**Background**

Owners of home pools want a clean floor without a mains cable in the water. We mould pool fittings and want to add a cordless pool cleaning robot for flat floors. It should sell at a middle price, so cost matters in every choice.

**Goals**

- Clean a flat floor of up to 80 m² in a run of 1.7 hours, turning back at walls by itself.
- Hold at least 1.5 litres of dirt, keep back anything coarser than 200 microns, and not drop the dirt when it stops or is lifted.
- Be started by hand, pulled up on a cord or carried by one grip, and emptied without tools.
- Survive being snatched out of the pool full of water, and drain within 20 seconds.

**Constraints**

- Volume: 40,000 a year.
- Storage size: at most 450 x 400 x 300 mm with moving parts folded.
- Mass: at most 6.5 kg dry.
- Water: chlorinated, 7 to 35 °C, up to 2.5 m deep. Electrical parts sealed to IP68. The robot also stands in the sun.
- Electrical rating: 50 W at 11.1 V nominal. It charges on land within 8 hours from our existing 12.6 V, 1.5 A charger.
- Safety: a 12 mm test finger must not reach any fast-moving part, and the drive must not run out of the water.
- Assembly is by hand, with screwdrivers and simple nests. We can weld small parts, but not a large housing.

## Design

**What the pool floor asks**

1. **Load cases.** The base can hold about 7.5 litres when snatched out. With 5.5 kg of robot that is (5.5 + 7.5) x 9.81 = 128 N. A sudden pull can double this, so one handle or the cord eye must take 260 N. At 2.5 m the water presses with 25 kPa. At 0.3 m/s, a front of about 0.08 m² and a drag coefficient near 1.2 give 0.5 x 1000 x 0.3² x 0.08 x 1.2 = 4.3 N of drag.

**Pushing with the water it cleans**

2. **A jet, not driven wheels.** Suction needs a pump anyway. Driven wheels would need 4.3 / 0.5 = 8.6 N on the floor for grip, but the robot weighs only about 2.5 N under water (an estimate). They would add ballast, gearing and more sealed shafts. A jet needs no grip, so all four wheels run free.

3. **Two opposed propellers.** One reversed propeller would push water back through the filter, and the suction would stop. One pump with a diverter needs an actuator in the wet. Two motors, run one at a time, need only switches. The second motor costs 340 g.

4. **Propeller and motor.** The propeller is 63.6 mm across with 40 mm pitch. At 2,900 rpm it would move about 6 litres a second without slip; I count on half. The nozzle leaves about 1,700 mm² between its vanes, so the water leaves at 0.003 / 0.0017 = 1.8 m/s along the travel and pushes with 1000 x 0.003 x 1.8 = 5.4 N. Bringing the drawn-in water up to 0.3 m/s takes 1000 x 0.003 x 0.3 = 0.9 N of that, and the other 4.5 N just covers the drag. Brushes and wheels rub as well, so 0.3 m/s isn't shown until that friction is measured.
   A brushed 775 motor gives 0.027 x 3.5 = 0.095 N·m at 3.5 A, and turns at (11.1 - 3.5 x 0.85) / 0.027 = 300 rad/s. I estimate that the propeller takes about this torque. Direct drive needs no reducer, and the motor's two ball bearings carry the propeller.

5. **Nozzles that steer.** Five curved vanes throw the jet about 30° upward, which presses the wheels down with some 3 N. The owner turns the collar against a scale of 60° each way. The jet then also pushes sideways, and the track curves instead of repeating. A sponge ring holds the setting. A polypropylene flap, hinged at the lower edge, floats shut, and the other jet's suction keeps it shut.

6. **Fingers.** Twenty-eight fins round the intake leave gaps of about 6.5 mm at most where they are narrowest. The vanes stand 8 mm apart and are 1.6 mm thick, which leaves 6.4 mm.

**Knowing that it has met a wall**

7. **Hanging end panels.** The passing water swings a panel by up to 9°. Its magnet leaves a potted reed sensor, which tells the controller that the robot moves. When the panel falls back, the controller changes motors. A bumper would not notice a robot that is stuck away from a wall.

**One dry box**

8. **Battery.** The charger fixes three lithium-ion cells in series. Two strings of 2.2 Ah would last 4.4 / 3.5 = 1.26 hours, which is too short. Three last 6.6 / 3.5 = 1.9 hours.

9. **Housing.** Battery, controller and both motors share one PC-ABS box with 3 mm walls. Its floor, some 90 mm wide inside, sees about 0.45 x 0.025 x (90 / 3)² = 10 MPa at 2.5 m. We cannot weld a housing, so six screws close the lid on a 3 mm silicone cord in a 2.3 mm groove, a squeeze of 23%.

10. **Motor ports.** An aluminium plate carries each motor and closes its port. Its rim stands in the water and takes away the heat, of which the winding alone makes 0.85 x 3.5² = 10 W. A moulded cap holds a two-lip shaft seal. Flooded brushless motors would avoid that seal but need three-phase drivers; at this price I chose a wearing seal, and after how many hours it must be changed has yet to be worked out. Once it leaks, water can short the battery in the closed box, with fire or a burst to follow. A leak sensor on the box's floor, 58 mm below the battery, therefore cuts off the pack at its plug and blocks charging once some 2 mm of water stand there. A relief valve in the lid lets gas out at 30 kPa, at the price of one more sealed hole; a box that warms by 50 °C in the sun gains only 101 x 50 / 293 = 17 kPa and keeps it shut. But 70 °C is above the 60 °C that lithium-ion cells usually bear. How hot they get in the sun is to be measured, and the black deck may have to become pale. The cells themselves stay live, so whether this is enough when water reaches them is to be tested. Water that drips from the lid would also stand in the battery's cradle, a closed cup 12 mm deep, before it wets the sensor. Holes in the cradle's floor, under the battery's rounded edges, must let it through.

11. **Controls.** The ring on top moves a magnet over a reed switch, so it needs no shaft through the box. Two electrodes in the lid must sense water before a motor starts.

**From floor slot to screen**

12. **Dirt tub.** Two inlets, 22 x 164 mm, stand 10 mm over the floor. Silicone flaps on them lift with the suction and drop when it stops. The tub is 234 x 176 mm and about 50 mm deep. Less the inlets' throats it holds some 1.8 litres, and its wall is flush with the opening above, so the dirt tips out.

13. **Filter and drains.** About 0.036 m² of open 180 micron mesh passes 3 litres a second at 0.08 m/s. Four umbrella valves under strainers of the same fineness let the tub drain. Twelve floor slots flood and drain the spaces outside it.

**Rolling, latching and lifting**

14. **Wheels and axles.** The 126 mm wheels turn on acetal bushes on fixed 7.94 mm stainless rods. If one wheel lands the full 260 N, 20 mm out from its support, the rod sees 260 x 20 / 49 = 106 MPa. The base is split at the axles, so the rods lie in open saddles and both halves leave simple moulds.

15. **Latches.** The top holds the base by a hook on each side shell, about 130 N each. Each hook overlaps its catch by 2.6 mm, and its 15° rake draws it in under load. Opening bends the 2.4 mm tab over 28 mm: 1.5 x 2.4 x 2.6 / 28² = 1.2% strain. Pulled at the thumb grip, 19 mm down, it sees 3 x 2.4 x 2.6 / (19 x 65) = 1.5%. ASA bears only some 1.2% again and again, so the slits beside the tab must be made longer.

16. **Handles.** Each grip leaves 22 mm of height for the fingers. A lip and a rib spread the load over 7 mm. A hand 80 mm wide pulls between screws 114 mm apart, so 260 N bends the handle with 260 x (114 / 4 - 80 / 8) = 4,800 N·mm, and its section of some 300 mm³ sees 16 MPa.
   The cord eye pulls on the deck's 3 mm roof 20 and 4 mm from the wall of the grip recess, with 130 x (20 + 4) = 3,120 N·mm. Some 40 mm of bare roof would see 3,120 / 60 = 52 MPa, more than ASA bears. Two ribs, 1.6 mm thick and 35 mm deep, tie the roof to that wall and see 3,120 / 650 = 5 MPa.

**Making 40,000 a year**

- Covers in sun: moulded ASA. Chassis, tray and ducts: moulded ABS.
- Wheels, filter frame and outlet flaps: polypropylene, close to the density of water. Propellers: the same with 30% glass.
- Bushes, rollers and cord eye: moulded acetal.
- Motor plates: stamped and anodised. Axles: turned from bright bar. Inlet flaps and battery pads: die cut.
- Bought: motors, battery, seals, drain valves, relief valve, brushes, sensors, connectors, magnets and screws.

**Putting it together**

1. Fit valves, strainers, inlet flaps, brushes and rollers to the tray. Lay in the axles and screw on the chassis.
2. Add wheels, washers, circlips and hub caps. Lay in the filter.
3. Glue the leak sensor to the housing's floor. Fit the sensor sockets to the housing, then each motor on its plate, cap, propeller, duct and nozzle.
4. Add battery and controller. Leads rise beside the battery to keyed plugs; those to the lamps and the charging socket have slack, so the lid can be tipped open.
5. Fit electrodes, relief valve, control ring, lamps and charging socket to the lid and plug in their leads. Close the lid and leak-test.
6. Put the cord eye into the deck from below, then hang the unit there with four screws. Lay the sensor leads in open slots and join their M8 plugs outside the box.
7. Add panels, handles and shells, and latch the top on the base.

For service, with the socket's cap pulled off, four screws and two plugs release the sealed unit downward.

**Verdict on the brief**

- 80 m²: to be tested. At 0.3 m/s the 164 mm inlet sweeps about 300 m² in a run, but the track is not planned.
- 1.7 hours: to be tested, also at 7 °C and with aged cells, which give less. New and warm, they last while the motor draws under 3.9 A.
- Turning at walls: to be tested. The panels have little force to spare against grit.
- Dirt volume: met, 1.8 litres less 0.1 for the inlet flaps' swing, against 1.5. Screen: missed. It is 180 microns at filter and drains, but the deck's 2.4 mm air holes let some water in past the filter. Wet mesh would trap the air and float the robot, so valves at the deck's highest points, which let air out and shut under suction, must replace the holes, and the gaps round nozzles, neck and sensor leads need seals. The screen, and how fast the air then gets out on sinking and back in on draining, are to be tested.
- Keeping dirt in when stopped or lifted: to be tested; a twig can hold an inlet flap open.
- Hand start, cord, one-hand grip and emptying without tools: provided. I estimate that a latch needs 40 N at the tab's lower edge and more at its thumb grip, so the hand force is to be tested.
- Snatch load of 260 N: to be tested. Draining: estimated at 10 seconds, to be tested.
- Size: met, 400 x 360 x 270 mm with flaps shut, against 450 x 400 x 300 mm. An open flap reaches 243 mm from the middle.
- Mass: met, 5.5 kg against 6.5 kg.
- IP68, 2.5 m, chlorine, temperature and sunlight: to be tested. The shaft seals are the first parts to wear. Chlorine attacks acetal, so the cord eye must also hold 260 N after a long soak.
- Rating: met, 3.5 x 11.1 = 39 W running, against 50 W. Charging: 6.6 / 1.5 = 4.4 hours plus the final taper, to be tested.
- Test finger: met, 6.5 mm gaps against 12 mm. Dry lockout: provided, to be tested with wet film on the electrodes, also when the robot is lifted out running.
- Volume: suited. Hand assembly: missed with screwdrivers and nests alone. Circlips need pliers, nuts spanners, and bushes, shaft seals and flap pins a press; whether the line has them, and can weld mesh to a 246 x 184 mm filter frame, is to be asked. 69 screws make the assembly long.
- Cost: not costed; parts, moulds and assembly have to be priced before release.

**Water at the battery, a hard pull and coarse dirt**

Two tests hold up the release, because a falling robot or a burning battery can hurt someone: a pull of 260 N on each handle and on the cord eye, and water let into a sealed unit with a charged battery. The model that follows doesn't have the longer slits beside the latch tabs, nor the cradle's drain holes, which must be in before the water test. Nor does it have the deck's new valves and seals. Where the valves sit, at what pressure they open and shut, and how the seals let the nozzles turn have yet to be worked out, and all of them must be in before we promise 200 microns.

design.py (build123d, millimetres) builds the pieces and their assembly, and ends with product, the parts list, where each made piece names the folder of its shop programs. Its other words: bodies: what moves as one, the first standing still; joins: how the copies of a body hold; joints: a tree, each at 0 in the pose drawn; holds_by: the pair that keeps a setting, or hand, or load; flexible: thin and springy; stops: copies that meet at the end of a range; followers: pushed along until they touch; rolls: how it runs on the floor; cables: drawn only; order: each copy with the way it comes from, and how far; show: about six seconds of the product at work; along: threaded on before the wire is fixed; limbs: a latch, tab or flap that bends as part of its piece; yearly: how many are made in a year; spec: the ratings, loads, sizes and flows of such a product; turn: leaves its place by turning; drives: what moves each axis. Part 1 of 3:

FILE: design.py
"""Cordless jet-driven pool floor cleaner.

Water enters two floor slots, drops its dirt in the wheeled base, rises through a screen and leaves by one of two
opposed nozzles, which pushes the robot the other way. The top, with the sealed drive unit, latches on the base.
"""
import functools
import math

from build123d import *


WALL, BASE_WALL, THIN = 3, 3.5, 2.5  # covers, base, small mouldings
DRY_WALL = 3  # walls of the sealed unit
DRAFT = 1
PRESS = 0.08  # how much smaller a moulded seat is than what is pressed into it

# Thread-forming screws: diameter, pilot, clearance hole, boss
BIG, BIG_PILOT, BIG_CLEAR, BIG_BOSS = 3.9, 3.1, 4.3, 8.4
SMALL, SMALL_PILOT, SMALL_CLEAR, SMALL_BOSS = 2.9, 2.3, 3.3, 6.6
TINY, TINY_PILOT, TINY_CLEAR, TINY_BOSS = 2.2, 1.75, 2.5, 5

# Wheels and axles
WHEEL_R, WHEEL_W, WHEEL_Y = 63, 39, 141
AXLE_X, AXLE_Z = 137, WHEEL_R
SPOKES, TREAD_GROOVES = 5, 30  # long grooves in each row, with a short one between them
TREAD_CROWN, TREAD_GROOVE, TREAD_STARTS = 1.2, (3.2, 0.9), (3.5, 8)  # width and depth; the grooves begin this far from the middle plane
SPOKE_ANGLES = (55, 47)
WEB_Z, HUB_END = 21, 28.5  # wheel's web and the floor of the cap's cup, from the inner face
HUB_CAP_D, HUB_CAP_H, HUB_CAP_BARB, HUB_CAP_BARB_Z = 22, 10, 0.5, 2
HUB_LUGS, HUB_LUG_HALF = 3, 20  # the cap snaps under these
AXLE_D, AXLE_END, AXLE_CHAMFER = 7.938, 175.5, 0.5  # 5/16 inch rod
AXLE_WASHER = (8.4, 16, 1.6)
CLIP_Y, CLIP_T, CLIP_GROOVE_D, CLIP_GROOVE_W = 173.3, 0.8, 7.6, 0.9  # DIN 471; each wheel has 1 mm of end float
THRUST_Y, THRUST_D, SADDLE_HALF = 140.3, 18, 9  # the collars that the wheels run against
BUSH_D, BUSH_BORE, BUSH_FLANGE_D, BUSH_FLANGE, BUSH_L = 12, 8.2, 17, 1.5, 7
BUSH_Z = -0.5  # from the wheel's inner face
ROLLER_X, ROLLER_Z, ROLLER_D, ROLLER_W = 158, 18.5, 22, 6
ROLLER_PIN, ROLLER_PIN_L, ROLLER_THROAT = 3, 16, 2.65

# Base: the chassis above the axles and the debris tray below them
BARREL_R, FLARE_R, FLARE_Y, BARREL_Y = 52, 58, 123, 139
BASE_Y, FLOOR_Z = 120, 13
PLINTH_X, PLINTH_Z, PLINTH_CORNER = 157, 124, 29
WELL_X, WELL_Y, WELL_R, WELL_LEAD = 126.3, 95.1, 16.3, 2
TUB_X, TUB_Y, TUB_R, TUB_WALL = 117, 88, 10, 2  # the dirt tub, flush with the opening in the well's floor
DRAIN_AT, DRAIN_PORT_D, DRAIN_SEAT_T, VALVE_D, VALVE_STEM = (89, 45), 32, 2, 38, 4
STRAINER_D, STRAINER_T, STRAINER_Z = 40, 1, 17.6
FLOOD_SLOT, FLOOD_SLOTS = (30, 5), ((AXLE_X, 35, 90), (AXLE_X, 85, 90), (60, 101, 0))  # length and width; x, y and angle
SADDLE_Y, AIR_HOLE, AIR_HOLE_D = 110, (80, 107), 6
SIDE_FLANGE_X, SIDE_FLANGE_Y = 53, 141.5
FLANGE_SCREW, TOWER_SCREW, TOWER_TOP = (43, 130), (168, 85), 88
CATCH_Y, CATCH_Z, CATCH_W, CATCH_T, CATCH_PLAY, TAB_T = 143.4, 49, 50, 3.2, 0.8, 2.4
BARB, BARB_KNEE, BARB_RAKE, HOOK_LAND = 2.6, CATCH_Y - 1, 15, CATCH_Y + 0.05  # it bears close to the tab, and its raked tip keeps it from creeping off
INLET_X, INLET_W, INLET_L, INLET_LIP, THROAT_Z = 48, 22, 164, 10, 38
INLET_FLAP_T, INLET_FLAP_R, KEEPER_X, KEEPER_W, KEEPER_SCREWS = 1.5, 4, 28, 10, (-70, 0, 70)
KEEPER_COLLAR_D, KEEPER_COLLAR_H, INLET_FLAP_HOLE = 5.2, 1.25, 5.4  # the collars limit the squeeze on the flap
BRUSH_X, BRUSH_L, BRUSH_BACK, BRUSH_SCREW = 15, 200, 3, 80
MESH_T, FILTER_TOP, FILTER_RIM, FILTER_WALL, FILTER_GRIP_Y = 0.5, 81, 9, 1.9, 85
FILTER_POSTS = ((-90, 12), (0, 20), (90, 12))  # where the deck holds the filter down: x and half length
MESH_Z = AXLE_Z + BASE_WALL

# The seam between each side shell and the middle of the top is a plane that leans inward
SEAM_Y, SEAM_Z, LEAN = 93, 132, 0.255
# Side outline of handles and end panels: crown height and radius; centre and radius of the ends; corner
ROOF_TOP, ROOF_END, ROOF_CORNER = (240.5, 395), (-89, 83, 250), 20

# Side shell
BAND_Y = (60, 152)  # the bevelled band round the shell runs between these planes
BAND_TOP, BAND_END, BAND_CORNER = (242.4, 470), (-111.5, 4.5, 324), 22
BAND_FALL, BAND_RAKE = 0.38, 0.88  # how its top falls and its ends draw in, a millimetre outward
SCOOP_Z = -200  # the hollow upper face and the slots lie on arcs about this height
SCOOP = ((352, 155), (374, 125.5), (452, 77))  # radius, y
SKIRT = ((144.5, 30), (149, 90), (141, 172))  # y, z of the lower face
ARCH_R, ARCH_Y, ARCH_BEVEL, SHELL_BLEND = 77, 141, 1.5, 10
FOOT_Z, SILL = 42, ((151, 126.5), (166, 138))
SLOTS, SLOT_R, SLOT_L, SLOT_W, SLOT_FIRST, SLOT_STEP = 10, 370, 11.5, 1.8, 1.6, 1.42
TAB_X, TAB_TOP, SLIT_W, TAB_WINDOW = 29.5, 76, 2, (24, 2.2)
LOW_LUG, LOW_LUG_Z, TOP_LUG, TOP_LUG_Z = (48, 108), 128, (97, 57), 200.6

# Deck
DECK_Z, DECK_X, GRIP_Z, GRIP_X = 238, 57, 200, 68
HOOD_X, HOOD_RAKE, HOOD_R, HOOD_LIP, HOOD_BRIM = 126, 0.133, 16, 6, (150, 100)
DECK_SCREW = (50, 59.5)
VENT_X, VENT_YS = 75, (-42, -14, 14, 42)
EYE_X, EYE_W, EYE_H, EYE_T = 45, 14, 15.5, 4

# Handles and end panels
HANDLE_X, HANDLE_LIP_Z, HANDLE_EDGE_Z, KNUCKLE_Y, KNUCKLE_Z, KNUCKLE_R = 83.5, 222, 210.5, 64, 202, 1.6
PANEL_GAP, PANEL_FOOT, PANEL_ARCH_Z, PANEL_ARCH_R = 1.5, 132.5, 144, 42
PIVOT_X, PIVOT_Z, PIVOT_D = 121.6, 203.5, 4
TAIL_X, TAIL_Z, TAIL_D, TAIL_END, PANEL_SWING, PANEL_RESTS = 130, 143, 5, 94.5, 9, (70, -84)
WINDOW_Y, WINDOW_Z = -70, 141
VANE_MAGNET_D, VANE_MAGNET_H, VANE_MAGNET_X = 10, 3, 146.5
SENSOR_X, SENSOR_Z, SENSOR_PITCH, SENSOR_FOOT = 137, 135, 28, 2
SENSOR_Y = WINDOW_Y + 7  # the magnet faces one end of the reed

# Jet: stations along its axis, from the middle of the robot
JET_Z = 126
COLLAR_R, COLLAR_BORE, COLLAR_REAR, MOUTH, FLUTES, FLUTE_REAR = 38.3, 35, 143, 184, 20, 155
MOUTH_R, COLLAR_FLANGE_R = 37.3, 40.2
APERTURE_R, APERTURE_SILL, FLAP_R, FLAP_HALF, FLAP_T, FLAP_PROUD, FLAP_CREASE = 27, 19, 33, 29.5, 2, 3.1, 1
VANES, VANE_PITCH, VANE_LOWEST, VANE_T, VANE_R, VANE_ANGLES = 5, 8, -13, 1.6, 20, (5, 38)  # the jet leaves about 30 degrees off the axis
HINGE_DROP, HINGE_OUT, HINGE_HALF, HINGE_PIN, HINGE_PIN_L, HINGE_PLAY, FLAP_OPEN = 25, 1.3, 11.5, 2, 36, 0.25, 80
SLEEVE_R, SLEEVE_HUMP, SLEEVE_REAR, SLEEVE_KNEE, SLEEVE_FRONT = 42.7, 54, 112, 128, 148
SLEEVE_EAR, SLEEVE_WALL, TROUGH_R = 48.5, 2.2, 43.7
TICKS, TICK_STEP = 9, 15  # the scale that the nozzle is set by
DUCT_R, DUCT_REAR, DUCT_FRONT, GUARD_FINS, GUARD_RING = 34.7, 106, 177.4, 28, (36.8, 43.4)
PROP_R, PROP_HUB, PROP_Z, PROP_L, PROP_PITCH, BLADES = 31.8, 13, 108, 12, 40, 3
MOTOR_D, MOTOR_L, MOTOR_BOSS, MOTOR_PITCH, MOTOR_THREAD, MOTOR_TABS = 42, 66, 17.5, 29, 4, 6  # a 775 can
SHAFT_D, SHAFT_FLAT, SHAFT_THREAD, SHAFT_SHOULDER, SHAFT_END = 5, 2, 4, PROP_Z + PROP_L - 0.1, 128
SEAL_D, SEAL_W = 12, 5
PORT_D, PORT_END, PORT_SCREW_R, PLATE_W, PLATE_R, PLATE_T = 43, 77, 39.5, 68, 5, 2.28
PORT_RING, CAP_RING, RING_CORD, FACE_GROOVE = 45, 40, 2, (2.6, 1.5)  # the O-rings on the two faces of a motor plate, and their grooves
CAP_FOOT, CAP_FLANGE, CAP_NOSE, CAP_EAR = PORT_END + PLATE_T, 3.5, 92, 4.6
CAP_FLANGE_R, GUSSET_R, GUSSET_HEEL = 30, 35.8, 88  # flange and gussets carry the O-ring's push out to the screws
DUCT_FOOT = CAP_FOOT + CAP_FLANGE

# Sealed unit
BOX_X, BOX_Y, BOX_R, BOX_FLOOR, BOX_RIM, RIM_T = 68, 50, 14, 89, 190, 5
CORD, GROOVE_W, GROOVE_DEEP = 3, 4, 2.3  # the lid's O-ring
LID_SCREWS = [(0, 60), (0, -60), (76.5, 37.5), (76.5, -37.5), (-76.5, 37.5), (-76.5, -37.5)]
DOME_X, DOME_HALF, LID_TOP = -8, 45, 234.5
JACK_Y, JACK_Z, JACK_THREAD, JACK_TAIL, JACK_FLANGE, JACK_PLUG_THREAD, JACK_PLUG_L = -24, 170, 10, 9, 3, 8, 32  # the sensors' M8 sockets and plugs
ELECTRODE, ELECTRODE_HEAD, ELECTRODE_WASHER = (55, 11), 10, (4.3, 12, 1)
RELIEF_AT, RELIEF_THREAD, RELIEF_TAIL, RELIEF_HEAD, RELIEF_BORE = (54, 32), 10, 6.5, 8, 5  # the valve that lets gas out
LEAK_AT, LEAK_SIZE = (7.5, 35.5), (10, 14, 1.6)  # the leak sensor on the floor
CRADLE_X, CRADLE_Z, CRADLE_T, CRADLE_SCREW, POST_PILOT = 51, 148.5, 2, (42, 40.5), 11
BATTERY = (93, 68, 35)  # nine 18650 cells in two staggered rows
BATTERY_Z = CRADLE_Z + CRADLE_T
PAD, PAD_R, PAD_AT, PAD_GAP = (10, 16, 4), 1, (41, 26), 2.9
BOARD_X, BOARD_Z, BOARD_T, BOARD_SIZE, BOARD_WAIST, BOARD_SCREW = -7, 194, 1.6, (56, 88), 33, (23, 39.5)
BOARD_HOLE, POWER_HOLE = 3.2, 1.8
LAMP_BOARD_D, LAMP_BOARD_HOLE, LAMP_BOARD_Z, LAMP_SCREW = 42, 10, 227, 17.5
LAMP_PADS_X, LAMP_PADS_PITCH = 15, 3.7  # where the lamp board's leads are soldered in
# Plugs on the controller: reference, piece, poles, place on the board
PLUGS = {"J1": ("Battery plug", 2, (-10, 27)), "J2": ("Motor plug", 2, (7.5, 27)), "J3": ("Motor plug", 2, (-1, -26)), "J4": ("Signal plug", 2, (11, -27)),
         "J5": ("Lamp plug", 4, (20, -15)), "J6": ("Signal plug", 2, (18, -5)), "J7": ("Signal plug", 2, (-20, -10)), "J8": ("Signal plug", 2, (21, 4)), "J9": ("Signal plug", 2, (-2, 20)),
         "J10": ("Signal plug", 2, (17.5, 27))}
POWER_PLUGS = ("Battery plug", "Motor plug")
POWER_PITCH, POWER_PLUG_H, SIGNAL_PITCH, SIGNAL_PLUG_H = 5, 19, 2.5, 9.8  # XT30 and JST XH

# Solder tags under the water electrodes
SOLDER_TAG_HOLE = 4.3  # screw hole
SOLDER_TAG_RING = 7  # ring's outside diameter
SOLDER_TAG_T = 0.3  # sheet thickness
SOLDER_TAG_BEND = 5.5  # from the screw to the bend
SOLDER_TAG_TAIL = 8.5  # from the bend to the tail's end
SOLDER_TAG_WIDE = 3.5  # tail width
SOLDER_TAG_EYE = 1.6  # wire eye
SOLDER_TAG_ANGLE = 0  # the tail's rise from flat

# Control ring, on the neck of the sealed unit
KNOB_X, FLANGE_D, FLANGE_TOP, EAR_R, EAR_D = -15, 70, 238, 40.5, 11
NECK_D, NECK_TOP, NECK_HOLE, SPIGOT_L, NECK_SEAL = 33, 248, 48, 5, (1.4, 2.9)
RING_D, RING_TOP, RING_RIBS, RING_TURN = 51, 253, 36, 60
RING_CHANNEL, RING_MAGNET_D, RING_MAGNET_H, RING_LIFT, RING_STEP = 21, 5, 6, 0.3, NECK_TOP - 1.4
DETENTS, DETENT_H, DETENT_FLANK = 3, 0.35, 35
LENS_D, LENS_TOP = 36, 251
SOCKET_THREAD, SOCKET_D, SOCKET_SEAT, SOCKET_TOP = 12, 18, 253.5, 263
CAP_D, CAP_NECK, CAP_TIP, CAP_T, CAP_EDGE, CAP_TOP = 33, 23, 21, 4.5, 1.2, 270


def tan(degrees):
    return math.tan(math.radians(degrees))


def polar(radius, degrees):
    return radius * math.cos(math.radians(degrees)), radius * math.sin(math.radians(degrees))


def corners(x, y):
    return [(sx * x, sy * y) for sx in (-1, 1) for sy in (-1, 1)]


def seam(z):
    """Half the width between the shells at a height."""
    return SEAM_Y - LEAN * (z - SEAM_Z)


def roof_x(z, inset=0.0):
    """Where the skin of an end panel lies at a height."""
    x, centre, radius = ROOF_END
    return x + math.sqrt((radius - inset) ** 2 - (z - centre) ** 2)


def slab(x0, x1, y0, y1, z0, z1):
    return Solid.make_box(x1 - x0, y1 - y0, z1 - z0, Plane(origin=(x0, y0, z0)))


def peg(d0, d1, z0, z1):
    """A round pin along Z, d0 across at z0 and d1 at z1."""
    if z1 < z0:
        d0, d1, z0, z1 = d1, d0, z1, z0
    return Solid.make_cylinder(d0 / 2, z1 - z0, Plane.XY.offset(z0)) if d0 == d1 else Solid.make_cone(d0 / 2, d1 / 2, z1 - z0, Plane.XY.offset(z0))


def boss(d, tip, root):
    """A screw boss, d across at its tip, drafted toward its root."""
    return peg(d, d + 2 * tan(0.65) * abs(root - tip), tip, root)


def spun(*points):
    """A body of revolution about Z from (radius, z) points."""
    return Solid.revolve(Face(Wire.make_polygon([(r, 0, z) for r, z in points])), 360, Axis.Z)


def sector(a0, a1, *points):
    """A part of such a body, between two angles."""
    return Rot(0, 0, a0) * Solid.revolve(Face(Wire.make_polygon([(r, 0, z) for r, z in points])), a1 - a0, Axis.Z)


def pilot(d, mouth, floor, draft=0.65):
    """A cored hole with a lead-in at its mouth."""
    lead = math.copysign(0.4, floor - mouth)
    return spun((0, mouth), (d / 2 + 0.4, mouth), (d / 2, mouth + lead), (d / 2 - tan(draft) * abs(floor - mouth - lead), floor), (0, floor))


def rib(x0, x1, y0, y1, tip, root, draft=0.6):
    """A rib along Z with these sizes at its tip, drafted toward its root."""
    grow = tan(draft) * abs(root - tip)
    return Solid.make_loft([Wire.make_polygon([(x0 - g, y0 - g, z), (x1 + g, y0 - g, z), (x1 + g, y1 + g, z), (x0 - g, y1 + g, z)]) for g, z in ((0, tip), (grow, root))], True)


def tapered(sketch, z0, z1, draft=DRAFT):
    """A sketch at z0, drawn up or down to z1 and narrowing on the way."""
    face = sketch.faces()[0]
    face = face if face.normal_at().Z > 0 else -face
    solid = Solid.extrude_taper(face, (0, 0, abs(z1 - z0)), draft) if draft else Solid.extrude(face, (0, 0, abs(z1 - z0)))
    return (solid if z1 > z0 else solid.mirror(Plane.XY)).translate((0, 0, z0))


def rounded(x, y, radius):
    """A rounded rectangle from its half sizes."""
    with BuildSketch() as outline:
        RectangleRounded(2 * x, 2 * y, radius)
    return outline.sketch


def across(points, y0, y1, radii=None):
    """An outline of (x, z) points drawn along Y; radii rounds the corners with those numbers."""
    with BuildPart() as prism:
        with BuildSketch(Plane.XZ.offset(-y1)) as outline:
            with BuildLine():
                Polyline(*points, close=True)
            make_face()
            for k, radius in (radii or {}).items():
                fillet(outline.vertices().sort_by_distance(points[k])[0], radius)
        extrude(amount=y1 - y0, dir=(0, -1, 0))
    return prism.part


def sideways(points, x0, x1, radii=None):
    """An outline of (y, z) points drawn along X."""
    return Rot(0, 0, 90) * across(points, -x1, -x0, radii)


def between_shells(gap):
    """The room between the two seams, less a gap on each side."""
    low, high = AXLE_Z, CAP_TOP
    side = Face(Wire.make_polygon([(-200, s * (seam(z) - gap), z) for s, z in ((-1, low), (1, low), (1, high), (-1, high))]))
    return Solid.extrude(side, (400, 0, 0))


def crest(top, end, corner, y, floor):
    """The side outline of the top at y: a crowned roof, two curved ends and round shoulders."""
    with BuildSketch(Plane.XZ.offset(-y)) as outline:
        with Locations((0, floor)):
            Rectangle(600, 400, align=(Align.CENTER, Align.MIN))
        with Locations((0, top[0] - top[1])):
            Circle(top[1], mode=Mode.INTERSECT)
        for side in (-1, 1):
            with Locations(Location((side * end[0], end[1]), -90)):
                Circle(end[2], mode=Mode.INTERSECT)
        fillet(outline.vertices().sort_by(Axis.Y)[-2:], corner)
    return outline.sketch.faces()[0]


ALONG_Y = Rot(-90, 0, 0)  # turns Z into +Y
ALONG_X = Plane.YZ.location  # turns Z into +X, and Y up
JET = Pos(0, 0, JET_Z) * ALONG_X
KNOB = Pos(KNOB_X, 0, 0)
EARS = [polar(EAR_R, a) for a in (0, 120, 240)]
PORT_SCREWS = [polar(PORT_SCREW_R, a) for a in (45, 135, 225, 315)]


# Wheels


def spoke_pocket(inset):
    """A rounded triangle between two spokes."""
    half = 180 / SPOKES
    apex = (3.8 + inset) / math.sin(math.radians(half))
    with BuildSketch() as pocket:
        Polygon((apex, 0), (apex + 70, -70 * tan(half)), (apex + 70, 70 * tan(half)), align=None)
        with Locations(Rot(0, 0, 180)):
            Circle(53.8 - 1.2 * inset, mode=Mode.INTERSECT)
        fillet(pocket.vertices().sort_by(Axis.X)[-2:], 7.5 - inset)
        fillet(pocket.vertices().sort_by(Axis.X)[0], 9 - inset)
    return pocket.sketch


def tread_groove(start):
    """One groove in the crowned tread, from start off the wheel's middle plane out through its side."""
    side, r, floor = WHEEL_W / 2, TREAD_GROOVE[0] / 2, WHEEL_R - TREAD_GROOVE[1]
    mouth = r + (side - start) * tan(DRAFT)
    with BuildPart() as groove:
        with BuildSketch(Plane.YZ.offset(floor - 2 * TREAD_CROWN)):
            with BuildLine():
                Polyline((-r, start + r), (-mouth, side), (mouth, side), (r, start + r))
                ThreePointArc((r, start + r), (0, start), (-r, start + r))
            make_face()
        extrude(amount=5, dir=(1, 0, 0))
        add(Rot(0, 0, 180) * spun((0, 0), (floor, 0), (floor - TREAD_CROWN, side), (0, side)), mode=Mode.SUBTRACT)
    return groove.part


def hub_windows():  # the mould reaches through the cup's floor to the underside of each lug
    r, floor, ledge = HUB_CAP_D / 2, HUB_END - WALL - 1, HUB_END + HUB_CAP_BARB_Z + 0.1
    return [Rot(0, 0, 360 * k / HUB_LUGS) * sector(-HUB_LUG_HALF - 2, HUB_LUG_HALF + 2, (r - 0.9, floor), (r + 0.9, floor), (r + 0.8, ledge), (r - 0.6, ledge)) for k in range(HUB_LUGS)]


def make_wheel():
    mid, face, seat, edge = WHEEL_W / 2, WHEEL_W, BUSH_D / 2, WHEEL_R - TREAD_CROWN
    lug, cup, ledge, deep = HUB_CAP_D / 2 + 0.1, HUB_CAP_D / 2 + 0.1 + HUB_CAP_BARB, HUB_END + HUB_CAP_BARB_Z + 0.1, BUSH_L - BUSH_FLANGE + 0.3
    with BuildPart() as wheel:
        with BuildSketch(Plane.XZ) as section:
            Polygon((edge - 3, 0), (edge, 0), (WHEEL_R, mid), (edge, face), (52.8, face), (52.5, WEB_Z + WALL), (13.9, WEB_Z + WALL), (13.7, face - 1), (cup + 0.1, face - 1), (cup, HUB_END),
                    (seat + 0.4, HUB_END), (seat, HUB_END - 0.4), (seat, HUB_END - deep), (seat - 0.5, HUB_END - deep), (seat - 0.55, mid), (seat - 0.4, 1 + deep), (seat, 1 + deep),
                    (seat, 1.4), (seat + 0.4, 1), (8.3, 1), (8.6, HUB_END - WALL), (cup + 0.4, HUB_END - WALL), (cup + 0.5, WEB_Z), (54.9, WEB_Z), (55.2, face - WALL), (edge - 3.4, face - WALL), align=None)
            fillet(section.vertices().sort_by_distance((edge, face))[0], 2)
            fillet(section.vertices().sort_by_distance((edge, 0))[0], 1.2)
        revolve()
        with PolarLocations(0, SPOKES, 180 / SPOKES):
            add(tapered(spoke_pocket(0), WEB_Z + WALL - 1, face - 0.5))
            add(tapered(spoke_pocket(2.2), face, WEB_Z + WALL), mode=Mode.SUBTRACT)
        with PolarLocations(0, HUB_LUGS):
            add(sector(-HUB_LUG_HALF, HUB_LUG_HALF, (lug, ledge), (cup + 0.5, ledge), (cup + 0.5, ledge + 4), (lug, ledge + 1)))
        add(hub_windows(), mode=Mode.SUBTRACT)
        row = [Rot(0, 0, 180 * (k + 0.5) / TREAD_GROOVES) * tread_groove(start) for k, start in enumerate(TREAD_STARTS)]
        with Locations((0, 0, mid)):
            with PolarLocations(0, TREAD_GROOVES):
                add(row + [one.mirror(Plane.XY) for one in row], mode=Mode.SUBTRACT)
    return wheel.part


def make_wheel_bush():
    bore, outside = BUSH_BORE / 2, (BUSH_D + PRESS) / 2
    with BuildPart() as bush:
        add(spun((bore + 0.3, 0), (BUSH_FLANGE_D / 2, 0), (BUSH_FLANGE_D / 2, BUSH_FLANGE), (outside, BUSH_FLANGE), (outside, BUSH_L - 1), (outside - 0.4, BUSH_L), (bore, BUSH_L), (bore, 0.3)))
    return bush.part


def hub_cap_slits():  # so that the barbs spring
    return [Rot(0, 0, a) * rib(HUB_CAP_D / 2 - 3, HUB_CAP_D / 2 + 2, -0.8, 0.8, 8, -1) for a in (45, 135, 225, 315)]


def make_hub_cap():
    r = HUB_CAP_D / 2
    with BuildPart() as cap:
        with BuildSketch(Plane.XZ) as section:
            Polygon((0, HUB_CAP_H), (r - 0.1, HUB_CAP_H), (r, HUB_CAP_BARB_Z), (r + HUB_CAP_BARB, HUB_CAP_BARB_Z), (r + HUB_CAP_BARB, HUB_CAP_BARB_Z - 0.5),
                    (r - 0.3, 0), (r - 1.1, 0), (r - 1.2, HUB_CAP_H - 1.8), (0, HUB_CAP_H - 1.8), align=None)
            fillet(section.vertices().sort_by_distance((r, HUB_CAP_H))[0], 1)
        revolve()
        add(hub_cap_slits(), mode=Mode.SUBTRACT)
    return cap.part


def make_axle():
    r, groove, outer = AXLE_D / 2, CLIP_GROOVE_D / 2, CLIP_Y + CLIP_GROOVE_W
    half = [(r, CLIP_Y), (groove, CLIP_Y), (groove, outer), (r, outer), (r, AXLE_END - AXLE_CHAMFER), (r - AXLE_CHAMFER, AXLE_END), (0, AXLE_END)]
    with BuildPart() as axle:
        add(spun(*half, *[(x, -z) for x, z in reversed(half)]))
    return axle.part


def make_belly_roller():
    r, w, bore = ROLLER_D / 2, ROLLER_W / 2, ROLLER_PIN / 2 + 0.3
    half = [(bore, w), (3.4, w), (3.5, 1), (r - 2.2, 1), (r - 2.1, w - 0.4), (r - 0.8, w - 0.4), (r - 0.2, w - 1.2)]
    with BuildPart() as roller:
        add(spun(*half, (r, 0), *[(x, -z) for x, z in reversed(half)]))
    return roller.part


# Base


@functools.cache
def hull(inset, upper):
    """The base above or below the axles: two flared cross housings and the body between them."""
    r, flare, y = BARREL_R - inset, FLARE_R - inset, BARREL_Y - inset
    half = [(r, FLARE_Y + 0.2 * inset), (flare, BARREL_Y - 3.5 + 0.2 * inset), (flare, BARREL_Y + 1), (0, BARREL_Y + 1)]
    barrel = ALONG_Y * spun(*half, *[(x, -z) for x, z in reversed(half)])
    with BuildPart() as middle:
        with BuildSketch(mode=Mode.PRIVATE) as plan:
            Rectangle(2 * ((PLINTH_X if upper else AXLE_X) - inset), 2 * (BASE_Y - inset))
            if upper:
                chamfer(plan.vertices(), PLINTH_CORNER - 0.6 * inset)
                fillet(plan.vertices(), 14 - inset)
        add(tapered(plan.sketch, AXLE_Z, PLINTH_Z - inset if upper else FLOOR_Z + inset, 1.5))
        if upper:
            fillet(middle.faces().sort_by(Axis.Z)[-1].edges(), 5 - inset)
        else:
            fillet(middle.faces().sort_by(Axis.Z)[0].edges().filter_by(Axis.X), 8 - inset)
            add(slab(-AXLE_X + 20, AXLE_X - 20, -150, 150, 0, AXLE_Z), mode=Mode.INTERSECT)
    with BuildPart() as body:
        with Locations((-AXLE_X, 0, AXLE_Z), (AXLE_X, 0, AXLE_Z)):
            add(barrel)
        add(tapered(rounded(220, y, 5), AXLE_Z, AXLE_Z + (70 if upper else -70)), mode=Mode.INTERSECT)
        add(middle.part)
    return body.part


def well(grow, floor):
    """The well that takes the filter, and the troughs that the nozzles lie in."""
    return [tapered(rounded(WELL_X + grow, WELL_Y + grow, WELL_R + grow), PLINTH_Z + 1, floor), JET * peg(2 * (TROUGH_R + grow), 2 * (TROUGH_R + grow), -200, 200)]


@functools.cache
def chassis_room(inset):
    return hull(inset, True).cut(*well(inset, AXLE_Z - 1))


def axle_bed(upper):
    """Collars on the ends of the cross housings, and the saddles inside them."""
    z0, z1, root = (AXLE_Z, AXLE_Z + 20, PLINTH_Z - 1) if upper else (AXLE_Z - 20, AXLE_Z, AXLE_Z - BARREL_R)
    with BuildPart() as bed:
        with Locations([(x, y) for x, y in corners(AXLE_X, SADDLE_Y)]):
            add(rib(-SADDLE_HALF, SADDLE_HALF, -0.8, 0.8, AXLE_Z, root))
        add(hull(BASE_WALL / 2, upper), mode=Mode.INTERSECT)
        with Locations([Pos(x, 0, AXLE_Z) * Rot(0, 0, a) for x in (-AXLE_X, AXLE_X) for a in (0, 180)]):
            add((ALONG_Y * peg(THRUST_D + 1, THRUST_D, BARREL_Y - 1, THRUST_Y)) & slab(-20, 20, 0, 200, z0 - AXLE_Z, z1 - AXLE_Z))
    return bed.part


def axle_bores():
    return [Pos(x, 0, AXLE_Z) * ALONG_Y * peg(AXLE_D, AXLE_D, -150, 150) for x in (-AXLE_X, AXLE_X)]


def tub(grow, z0, z1):
    return tapered(rounded(TUB_X + grow, TUB_Y + grow, TUB_R + grow), z0, z1, 0.6)


def make_chassis():
    with BuildPart() as chassis:
        add(hull(0, True))
        add(tapered(rounded(SIDE_FLANGE_X, THRUST_Y, 8), AXLE_Z, AXLE_Z + BASE_WALL))
        add(well(0, MESH_Z), mode=Mode.SUBTRACT)
        add(chassis_room(BASE_WALL), mode=Mode.SUBTRACT)
        add(tapered(rounded(WELL_X + WELL_LEAD, WELL_Y + WELL_LEAD, WELL_R + WELL_LEAD), PLINTH_Z, PLINTH_Z - 2 * WELL_LEAD, 30), mode=Mode.SUBTRACT)  # guides the deck's lip in
        add(tub(0.1, MESH_Z + 1, AXLE_Z - 1), mode=Mode.SUBTRACT)
        add((hull(BASE_WALL / 2 + 0.1, False) - hull(BASE_WALL, False)) & slab(-200, 200, -150, 150, AXLE_Z - 2, AXLE_Z))  # tongue
        add([slab(x - SADDLE_HALF, x + SADDLE_HALF, -150, 150, AXLE_Z - 3, AXLE_Z) for x in (-AXLE_X, AXLE_X)], mode=Mode.SUBTRACT)
        add(axle_bed(True))
        with Locations(corners(*FLANGE_SCREW)):
            add(boss(BIG_BOSS, AXLE_Z + 14, AXLE_Z + 1))
            add(pilot(BIG_PILOT, AXLE_Z, AXLE_Z + 12), mode=Mode.SUBTRACT)
        add([(Pos(x, y) * boss(BIG_BOSS, TOWER_TOP, PLINTH_Z)) & hull(BASE_WALL / 2, True) for x, y in corners(*TOWER_SCREW)])
        with Locations(corners(*TOWER_SCREW)):
            add(pilot(BIG_PILOT, TOWER_TOP, TOWER_TOP + 13), mode=Mode.SUBTRACT)
        with Locations(corners(*AIR_HOLE)):  # they let the air out of the cross housings as it sinks
            add(peg(AIR_HOLE_D, AIR_HOLE_D + 0.2, PLINTH_Z - 5, PLINTH_Z), mode=Mode.SUBTRACT)
        add(axle_bores(), mode=Mode.SUBTRACT)
    return chassis.part


def tower_bore(grow=0.0):
    return peg(9.8 + 2 * grow, 8.2 + 2 * grow, FLOOR_Z, TOWER_TOP - 3 + grow)


def inlet_throat(grow, z0, z1):
    return tapered(rounded(INLET_W / 2 + grow, INLET_L / 2 + grow, 5 + grow), z0, z1, 0.6)


def roller_well(grow):
    """The pocket that a belly roller is sunk in."""
    r, w = ROLLER_D / 2 + 1.2 + grow, ROLLER_W / 2 + 0.2 + grow
    x0, x1, top = ROLLER_X - r, ROLLER_X + r, ROLLER_Z + r
    return across([(x0 - 0.5, 0), (x0, top), (x1, top), (x1 + 0.5, 0)], -10, 10, {1: r - 1, 2: r - 1}) & rib(x0 - 1, x1 + 1, -w, w, top + 1, 0)


def roller_pin_seat():
    """The roller's pin clicks in from below, through a narrower throat."""
    half, throat = ROLLER_PIN_L / 2 + 0.2, ROLLER_THROAT / 2
    way_in = across([(-throat, 0), (throat, 0), (throat + 0.02, -1.2), (throat + 1.5, -6), (-throat - 1.5, -6), (-throat - 0.02, -1.2)], -half, half)
    return Pos(ROLLER_X, 0, ROLLER_Z) * way_in.fuse(ALONG_Y * peg(ROLLER_PIN, ROLLER_PIN, -half, half))


def flood_slots():
    """The cross housings and the sides lie outside the tub: they flood and drain through these."""
    with BuildSketch() as slot:
        SlotOverall(*FLOOD_SLOT)
    return [Pos(*at) * Rot(0, 0, angle) * tapered(slot.sketch, FLOOR_Z - 3, FLOOR_Z + BASE_WALL + 1, 3) for x, y, angle in FLOOD_SLOTS for at in corners(x, y)]


def drain_port():
    """The room under a strainer, and the ports and stem hole of a drain valve's seat."""
    r, seat, top = STRAINER_D / 2 + 0.25, FLOOR_Z + DRAIN_SEAT_T, STRAINER_Z + STRAINER_T
    room = spun((0, seat), (r - 2.1, seat), (r - 2, STRAINER_Z), (r, STRAINER_Z), (r, top), (r + 0.5, top + 1), (0, top + 1))
    port = [(VALVE_STEM + 0.5, FLOOR_Z), (DRAIN_PORT_D / 2, FLOOR_Z), (DRAIN_PORT_D / 2, seat), (VALVE_STEM + 0.5, seat)]
    return [room, peg(VALVE_STEM, VALVE_STEM, FLOOR_Z, seat), *[sector(a + 10, a + 110, *port) for a in (0, 120, 240)]]


def rake(y):
    """The height of the catch's underside, which rises inward from its knee."""
    return CATCH_Z + (BARB_KNEE - y) * tan(BARB_RAKE)


def make_debris_tray():
    ends, back = [Rot(0, 0, 0), Rot(0, 0, 180)], CATCH_Y - CATCH_T
    with BuildPart() as tray:
        add(hull(0, False))
        add(tapered(rounded(SIDE_FLANGE_X, SIDE_FLANGE_Y, 8), AXLE_Z, AXLE_Z - BASE_WALL))
        catch = sideways([(back - 1, rake(back - 1)), (BARB_KNEE, CATCH_Z), (CATCH_Y + 1, CATCH_Z), (CATCH_Y + 1, AXLE_Z), (back - 1, AXLE_Z)], -CATCH_W, CATCH_W)
        add([end * (catch & rib(-CATCH_W / 2, CATCH_W / 2, back, CATCH_Y, CATCH_Z, AXLE_Z)) for end in ends])
        add([end * rib(x - 0.9, x + 0.9, BASE_Y - 2, back + 0.5, CATCH_Z + 1.5, AXLE_Z - 1) for end in ends for x in (-20, 0, 20)])
        add(hull(BASE_WALL, False), mode=Mode.SUBTRACT)
        add(hull(BASE_WALL / 2 - 0.1, False) & slab(-200, 200, -150, 150, AXLE_Z - 2.2, AXLE_Z), mode=Mode.SUBTRACT)  # rebate for the chassis's tongue
        add(axle_bed(False))
        add((tub(TUB_WALL + 0.5, FLOOR_Z, AXLE_Z) - tub(0, AXLE_Z, FLOOR_Z)) & hull(BASE_WALL / 2, False))
        with Locations(corners(*DRAIN_AT)):
            add(boss(STRAINER_D + 4, STRAINER_Z + STRAINER_T + 1, FLOOR_Z + 1))
            add(drain_port(), mode=Mode.SUBTRACT)
        add(flood_slots(), mode=Mode.SUBTRACT)
        bearing = rib(ROLLER_X - 3.6, ROLLER_X + 3.6, -ROLLER_PIN_L / 2 - 2.2, ROLLER_PIN_L / 2 + 2.2, ROLLER_Z + 4, FLOOR_Z)
        add([end * (part & hull(BASE_WALL / 2, False)) for end in ends for part in (roller_well(THIN), bearing)])
        add([(Pos(x, y) * peg(14, 12.4, FLOOR_Z, TOWER_TOP)) & (hull(BASE_WALL / 2, False) + slab(-200, 200, -100, 100, AXLE_Z, TOWER_TOP)) for x, y in corners(*TOWER_SCREW)])
        with Locations(corners(*TOWER_SCREW)):
            add([tower_bore(), peg(BIG_CLEAR, BIG_CLEAR, AXLE_Z, TOWER_TOP)], mode=Mode.SUBTRACT)
        with Locations(corners(*FLANGE_SCREW)):
            add(peg(BIG_CLEAR, BIG_CLEAR, CATCH_Z, AXLE_Z), mode=Mode.SUBTRACT)
        with Locations((-INLET_X, 0), (INLET_X, 0)):
            add([inlet_throat(THIN, FLOOR_Z + 1, THROAT_Z), inlet_throat(THIN, FLOOR_Z + 1, INLET_LIP)])
            add(inlet_throat(0, INLET_LIP - 1, THROAT_Z + 1), mode=Mode.SUBTRACT)
        with Locations([(s * KEEPER_X, y) for s in (-1, 1) for y in KEEPER_SCREWS]):
            add([boss(SMALL_BOSS, THROAT_Z, FLOOR_Z + 1)])
        add([end * rib(KEEPER_X + 2, INLET_X - INLET_W / 2 - 1, y - 1.5, y + 1.5, THROAT_Z, FLOOR_Z + 1) for end in ends for y in KEEPER_SCREWS])
        with Locations([(s * KEEPER_X, y) for s in (-1, 1) for y in KEEPER_SCREWS]):
            add([pilot(SMALL_PILOT, THROAT_Z, THROAT_Z - 8), peg(4.2, 3.8, FLOOR_Z, THROAT_Z - 10.5)], mode=Mode.SUBTRACT)
        with Locations(corners(BRUSH_X, BRUSH_SCREW)):
            add(boss(SMALL_BOSS, FLOOR_Z + 10, FLOOR_Z + 1))
            add(pilot(SMALL_PILOT, FLOOR_Z, FLOOR_Z + 8), mode=Mode.SUBTRACT)
        add([end * part for end in ends for part in (roller_well(0), roller_pin_seat())], mode=Mode.SUBTRACT)
        add(axle_bores(), mode=Mode.SUBTRACT)
    return tray.part


def make_drain_valve():
    """An umbrella under the tub's floor: the suction holds it shut, and out of the pool the water's weight opens it."""
    r, stem, seat = VALVE_D / 2, VALVE_STEM / 2, DRAIN_SEAT_T
    with BuildPart() as valve:
        add(spun((0, -2.8), (stem + 2, -2.6), (r, -0.3), (r, 0.2), (r - 1.5, 0), (stem + 2, -1.4), (stem + 1.2, 0), (stem, 0), (stem, seat), (stem + 0.7, seat), (stem + 0.7, seat + 0.6),
                 (stem - 0.6, seat + 2.2), (0, seat + 2.2)))
    return valve.part


def make_drain_strainer():
    r = STRAINER_D / 2
    with BuildPart() as strainer:
        add(spun((0, 0.3), (r - 2.5, 0.3), (r - 2.5, 0), (r, 0), (r, STRAINER_T), (r - 2.5, STRAINER_T), (r - 2.5, STRAINER_T - 0.3), (0, STRAINER_T - 0.3)))
    return strainer.part


def inlet_flap_size():
    """The flap's clamped edge, its free edge and its length."""
    return KEEPER_X - KEEPER_W / 2 - 1, INLET_X + INLET_W / 2 + 4, INLET_L + 8


def make_inlet_flap():
    x0, x1, length = inlet_flap_size()
    with BuildPart() as flap:
        with BuildSketch():
            with Locations(((x0 + x1) / 2, 0)):
                RectangleRounded(x1 - x0, length, INLET_FLAP_R)
            with Locations([(KEEPER_X, y) for y in KEEPER_SCREWS]):
                Circle(INLET_FLAP_HOLE / 2, mode=Mode.SUBTRACT)
        extrude(amount=INLET_FLAP_T)
    return flap.part


def make_flap_keeper():
    with BuildPart() as keeper:
        add(tapered(rounded(KEEPER_W / 2, INLET_L / 2, 3), 0, 2))
        add([rib(x - 0.6, x + 0.6, 3 - INLET_L / 2, INLET_L / 2 - 3, 5, 1) for x in (0.8 - KEEPER_W / 2, KEEPER_W / 2 - 0.8)])
        with Locations([(0, y) for y in KEEPER_SCREWS]):
            add(peg(KEEPER_COLLAR_D, KEEPER_COLLAR_D, -KEEPER_COLLAR_H, 0))
            add(peg(SMALL_CLEAR, SMALL_CLEAR, -KEEPER_COLLAR_H, 2), mode=Mode.SUBTRACT)
    return keeper.part


def make_brush_strip():
    tufts = [y for y in range(5 - BRUSH_L // 2, BRUSH_L // 2, 10) if abs(abs(y) - BRUSH_SCREW) > 6]
    with BuildPart() as brush:
        add(tapered(rounded(5, BRUSH_L / 2, 2), 0, -BRUSH_BACK, 0))
        with Locations([(0, y) for y in tufts]):
            add(peg(4, 6, -BRUSH_BACK, -FLOOR_Z))
        with Locations((0, -BRUSH_SCREW), (0, BRUSH_SCREW)):
            add(peg(SMALL_CLEAR, SMALL_CLEAR, -BRUSH_BACK, 0), mode=Mode.SUBTRACT)
    return brush.part


FILTER = (WELL_X - 3.3, WELL_Y - 3.3, WELL_R - 3.3)  # half sizes and corner radius


def make_filter_frame():
    x, y, r = FILTER
    top = FILTER_TOP - MESH_Z - MESH_T
    with BuildPart() as frame:
        add(tapered(rounded(x, y, r), 0, top, 0.6))
        add(tapered(rounded(x - FILTER_WALL, y - FILTER_WALL, r - FILTER_WALL), top, 2, 0.6), mode=Mode.SUBTRACT)
        add(tapered(rounded(x - FILTER_RIM, y - FILTER_RIM, 6), 2, 0), mode=Mode.SUBTRACT)
        add([rib(k * x / 2.5 - 0.9, k * x / 2.5 + 0.9, 1.2 - y, y - 1.2, 8, 0) for k in (-1.5, -0.5, 0.5, 1.5)])
        add([rib(1.2 - x, x - 1.2, k * y / 3 - 0.9, k * y / 3 + 0.9, 8, 0) for k in (-1, 1)])
        grip = PLINTH_Z - HOOD_LIP - 0.1 - MESH_Z - MESH_T
        with Locations((0, -FILTER_GRIP_Y), (0, FILTER_GRIP_Y)):  # posts that the deck holds down; the middle ones are the finger grips
            add([rib(at - half, at + half, -0.9, 0.9, grip, 1) for at, half in FILTER_POSTS])
    return frame.part


def make_filter_seal():
    """A channel that grips the frame's rim, with a lip that the wall of the well bends back."""
    x, y, r = FILTER
    lip = [(0.9, -5), (2.9, -1.5), (2.4, -1.1), (0.9, -3.5)]
    channel = [(0.9, 1), (-FILTER_WALL - 1, 1), (-FILTER_WALL - 1, -5), (0.05 - FILTER_WALL, -5), (0.05 - FILTER_WALL, 0), (-0.2, 0), (-0.2, -5)]
    with BuildPart() as seal:
        with BuildSketch(Plane.XZ):
            with Locations((x, 0)):
                Polygon(*lip, *channel, align=None)
        sweep(path=rounded(x, y, r).wires()[0])
    return seal.part


def make_filter_mesh():
    x, y, r = FILTER
    with BuildPart() as mesh:
        add(tapered(rounded(x - 1, y - 1, r - 1), 0, MESH_T, 0))
    return mesh.part


# Top: deck, side shells, handles and end panels


@functools.cache
def roof(inset):
    """The body whose skin the handles and end panels are cut from."""
    face = crest((ROOF_TOP[0] - inset, ROOF_TOP[1] - inset), (*ROOF_END[:2], ROOF_END[2] - inset), ROOF_CORNER - inset, -110, 95)
    return Solid.extrude(face, (0, 220, 0))


@functools.cache
def shell_body(inset):
    """The side shell as a solid: a bevelled band, a hollow upper face, a crowned lower face and two bevelled wheel arches."""
    with BuildPart() as body:
        add(slab(-219, 219, 50, 160, 25, 250))
        with BuildSketch(Plane.YZ):
            with BuildLine():
                scoop = [(y - k * inset, SCOOP_Z + r - m * inset) for (r, y), k, m in zip(SCOOP, (0.5, 0.67, 0.93), (0.87, 0.74, 0.37))]
                ThreePointArc(*scoop)
                Polyline(scoop[2], (170, scoop[2][1]), (170, scoop[0][1]), scoop[0])
            make_face()
        revolve(axis=Axis((0, 0, SCOOP_Z), (0, 1, 0)), mode=Mode.SUBTRACT)
        with BuildSketch(Plane.YZ):
            with BuildLine():
                skirt = [(y - inset, z) for y, z in SKIRT]
                ThreePointArc(*skirt)
                Polyline(skirt[2], (170, skirt[2][1]), (170, 20), (skirt[0][0], 20), skirt[0])
            make_face()
        extrude(amount=220, both=True, mode=Mode.SUBTRACT)
        fillet(body.edges().filter_by(GeomType.BSPLINE).sort_by_distance((0, *SKIRT[2]))[0], SHELL_BLEND - inset)
        outlines = []
        for y in BAND_Y:
            out = y - BAND_Y[0]
            outlines.append(crest((BAND_TOP[0] - BAND_FALL * out - 1.05 * inset, BAND_TOP[1]), (BAND_END[0] - BAND_RAKE * out, BAND_END[1], BAND_END[2] - 1.25 * inset), BAND_CORNER - inset, y, 31 - inset))
        loft(outlines, ruled=True, mode=Mode.INTERSECT)
        low = ARCH_Y - 8 - 1.2 * inset
        with Locations((-AXLE_X, 0, AXLE_Z), (AXLE_X, 0, AXLE_Z)):
            add(ALONG_Y * peg(2 * (ARCH_R - 8 * ARCH_BEVEL), 2 * (ARCH_R + 16 * ARCH_BEVEL), low, low + 24), mode=Mode.SUBTRACT)
        fillet([body.edges().sort_by_distance((side * 54, *SKIRT[1]))[0] for side in (-1, 1)], SHELL_BLEND - 2 - inset)
    return body.part


def shell_trim():
    """The shell's lower edge as a cutter along Y: the sills, the wheel arches and the foot."""
    sill, tip = SILL
    angle = math.degrees(math.asin((FOOT_Z - AXLE_Z) / ARCH_R))
    arch = [(AXLE_X - polar(ARCH_R, a)[0], AXLE_Z + polar(ARCH_R, a)[1]) for a in (angle, 25, 68)]
    with BuildSketch() as outline:
        with BuildLine():
            Line((0, FOOT_Z), arch[0])
            ThreePointArc(*arch)
            Polyline(arch[2], sill, tip, (tip[0], CAP_TOP), (0, CAP_TOP), (0, FOOT_Z))
        make_face()
        for point, radius in ((arch[0], 14), (arch[2], 20), (sill, 8)):
            fillet(outline.vertices().sort_by_distance(point)[0], radius)
        mirror(about=Plane.YZ)
    return Rot(90, 0, 0) * tapered(outline.sketch, -BAND_Y[0] + 5, -BAND_Y[1] - 5, 0.6)


def outward(sketch, y0, y1, draft=0.6):
    """An (x, z) sketch at y0, drawn along Y to y1 and narrowing on the way."""
    return Rot(90, 0, 0) * tapered(sketch, -y0, -y1, draft)


def shell_lug(x, y, z, root):
    """A flat tongue from the shell's wall, with a web along each edge."""
    draft = 0.55
    with BuildSketch() as tongue:
        with Locations((x, z + THIN / 2)):
            Rectangle(15, THIN + 2 * tan(draft) * (root - y - 2))
    webs = []
    for side in (-1, 1):
        with BuildSketch() as web:
            with Locations((x + side * 7.5, z + 6)):
                Rectangle(2.4, 13.2)
        webs.append(outward(web.sketch, root, y - 6))
    return outward(tongue.sketch, root, y - 6, draft).fuse(*webs)


def tab_relief():  # thins the latch tab, so that a finger can pull it
    return shell_body(TAB_T) & slab(-TAB_X, TAB_X, 135, 160, FOOT_Z - 2, TAB_TOP - 1)

def hook_window():
    """The slot under the thumb grip, through which the mould forms the hook's raked face."""
    (wide, high), tip, root = TAB_WINDOW, CATCH_Y - BARB, CATCH_Z - CATCH_PLAY
    blade = sideways([(tip, rake(tip) - CATCH_PLAY), (BARB_KNEE, root), (HOOK_LAND, root), (150, root - 0.2), (150, root + high + 0.2), (tip, root + high)], -wide, wide)
    return blade & ALONG_Y * rib(-wide / 2, wide / 2, -TAB_TOP, -FOOT_Z, tip, 150, 3)


def tail_stop():
    """Where the front of a panel's tail pin lies at the end of the swing."""
    x, z = TAIL_X - PIVOT_X, TAIL_Z - PIVOT_Z
    cos, sin = polar(1, PANEL_SWING)
    return PIVOT_X + x * cos - z * sin + TAIL_D / 2, PIVOT_Z + x * sin + z * cos


def make_side_shell():
    within = shell_body(WALL / 2) + between_shells(0)
    with BuildPart() as shell:
        add(shell_body(0))
        add([shell_body(WALL), tab_relief()], mode=Mode.SUBTRACT)
        add(between_shells(0), mode=Mode.SUBTRACT)
        add(shell_trim(), mode=Mode.INTERSECT)
        with BuildSketch(mode=Mode.PRIVATE) as slot:
            with Locations((0, SLOT_R)):
                SlotOverall(SLOT_L, SLOT_W + 0.4, rotation=90)
        cutter = outward(slot.sketch, 150, 112)
        add([Pos(0, 0, SCOOP_Z) * Rot(0, s * (SLOT_FIRST + k * SLOT_STEP), 0) * cutter for s in (-1, 1) for k in range(SLOTS)], mode=Mode.SUBTRACT)
        with BuildSketch(mode=Mode.PRIVATE) as slit:
            with Locations((0, (TAB_TOP + 30) / 2)):
                SlotOverall(TAB_TOP - 30, SLIT_W, rotation=90)
        with Locations((-TAB_X, 0, 0), (TAB_X, 0, 0)):
            add(outward(slit.sketch, 152, 138), mode=Mode.SUBTRACT)
        with BuildSketch(mode=Mode.PRIVATE) as grip:  # a raised thumb grip on the tab
            Polygon((-14, 53), (0, 59), (14, 53), (14, 55.5), (0, 61.5), (-14, 55.5), align=None)
        add(outward(grip.sketch, 146.2, 148.6, 5))
        tip, land, skin = CATCH_Y - BARB, HOOK_LAND, CATCH_Y + 1.5  # the land above the barb lies on the tray's catch
        root, half = CATCH_Z - CATCH_PLAY, CATCH_W / 2 - 4
        add(sideways([(tip, root), (tip, root - 1.6), (skin, root - 1.8), (skin + 0.6, root + 2.1), (land, root + 2), (land, root)], -half, half))
        add(sideways([(tip, root), (tip, rake(tip) - CATCH_PLAY), (BARB_KNEE, root)], -TAB_WINDOW[0] / 2, TAB_WINDOW[0] / 2))
        add(hook_window(), mode=Mode.SUBTRACT)
        ramp = sideways([(tip, root - 1), (tip, root - 1.6), (skin - 1, FOOT_Z + 1.1), (skin, FOOT_Z + 1.1), (skin, root - 1)], -CATCH_W, CATCH_W)
        add([ramp & ALONG_Y * rib(x - 0.7, x + 0.7, -CATCH_Z, -FOOT_Z, tip - 1, skin + 1) for x in (-18, -6, 6, 18)])  # lead-in
        x, z = tail_stop()
        stop = ALONG_Y * rib(x + 0.04, x + 14, -z - 1.4, -z + 1.4, seam(z) + 0.7, 104) & shell_body(WALL / 2)  # ends a panel's swing
        add([stop, stop.mirror(Plane.YZ)])
        for side in (-1, 1):  # lugs and the sockets for the panels' pivots
            with BuildSketch(mode=Mode.PRIVATE) as socket:
                with Locations((side * PIVOT_X, PIVOT_Z)):
                    Circle(4.1)
            add([shell_lug(side * LOW_LUG[0], LOW_LUG[1], LOW_LUG_Z, 148) & within, shell_lug(side * TOP_LUG[0], TOP_LUG[1], TOP_LUG_Z, 102) & within,
                 outward(socket.sketch, 95, KNUCKLE_Y - 0.4) & within])
            add([Pos(side * LOW_LUG[0], LOW_LUG[1]) * peg(BIG_CLEAR, BIG_CLEAR, LOW_LUG_Z - 1, LOW_LUG_Z + 4), Pos(side * TOP_LUG[0], TOP_LUG[1]) * peg(BIG_CLEAR, BIG_CLEAR, TOP_LUG_Z - 1, TOP_LUG_Z + 4),
                 Pos(side * PIVOT_X, 0, PIVOT_Z) * ALONG_Y * pilot(PIVOT_D + 0.4, KNUCKLE_Y - 0.4, 78)], mode=Mode.SUBTRACT)
    return shell.part


def hump(radius, height, z):
    """The sleeve's section at a station of the jet: round below, and raised above."""
    return Wire([Edge.make_three_point_arc((-radius, 0, z), (0, -radius, z), (radius, 0, z)),
                 Edge.make_bezier((radius, 0, z), (radius, height * 4 / 3, z), (-radius, height * 4 / 3, z), (-radius, 0, z))])


def sleeve_notch():
    """The arch in each end wall of the deck."""
    with BuildPart() as notch:
        add(Solid.extrude(Face(hump(TROUGH_R, SLEEVE_HUMP + 1, 100)), (0, 0, 100)))
        add(slab(-TROUGH_R, TROUGH_R, -30, 0, 100, 200))
    return JET * notch.part


@functools.cache
def hood_body(inset):
    """The deck with its leaning walls and the two grip recesses."""
    with BuildPart() as body:
        for z in (PLINTH_Z, DECK_Z + 5):
            with BuildSketch(Plane.XY.offset(z)):
                RectangleRounded(2 * (HOOD_X - HOOD_RAKE * (z - PLINTH_Z) - inset), 2 * (seam(z) - 0.3 - 1.03 * inset), HOOD_R - inset)
        loft(ruled=True)
        top, floor = DECK_Z - inset, GRIP_Z - inset
        add(across([(-140, 100), (140, 100), (140, floor), (GRIP_X - 0.8 * inset, floor), (DECK_X - 0.8 * inset, top), (0.8 * inset - DECK_X, top), (0.8 * inset - GRIP_X, floor), (-140, floor)],
                   -110, 110, {3: 4 + inset, 4: 4 - inset, 5: 4 - inset, 6: 4 + inset}), mode=Mode.INTERSECT)
    return body.part


def eared(grow):
    with BuildSketch() as outline:
        Circle(FLANGE_D / 2 + grow)
        with PolarLocations(EAR_R - 5, 3):
            SlotCenterToCenter(10, EAR_D + 2 * grow)
        fillet([v for v in outline.vertices() if abs(math.hypot(v.X, v.Y) - FLANGE_D / 2 - grow) < 0.01], 2.5 - grow)
    return outline.sketch


def cable_slots():
    """Open from below and through the brim's edge, so that a sensor's lead is laid in with its plug on."""
    return [Pos(0, SENSOR_Y) * end * rib(HOOD_X - 8, HOOD_BRIM[0] + 1, -2, 2, SENSOR_Z + 6, PLINTH_Z - HOOD_LIP - 1) for end in (Rot(0, 0, 0), Rot(0, 0, 180))]
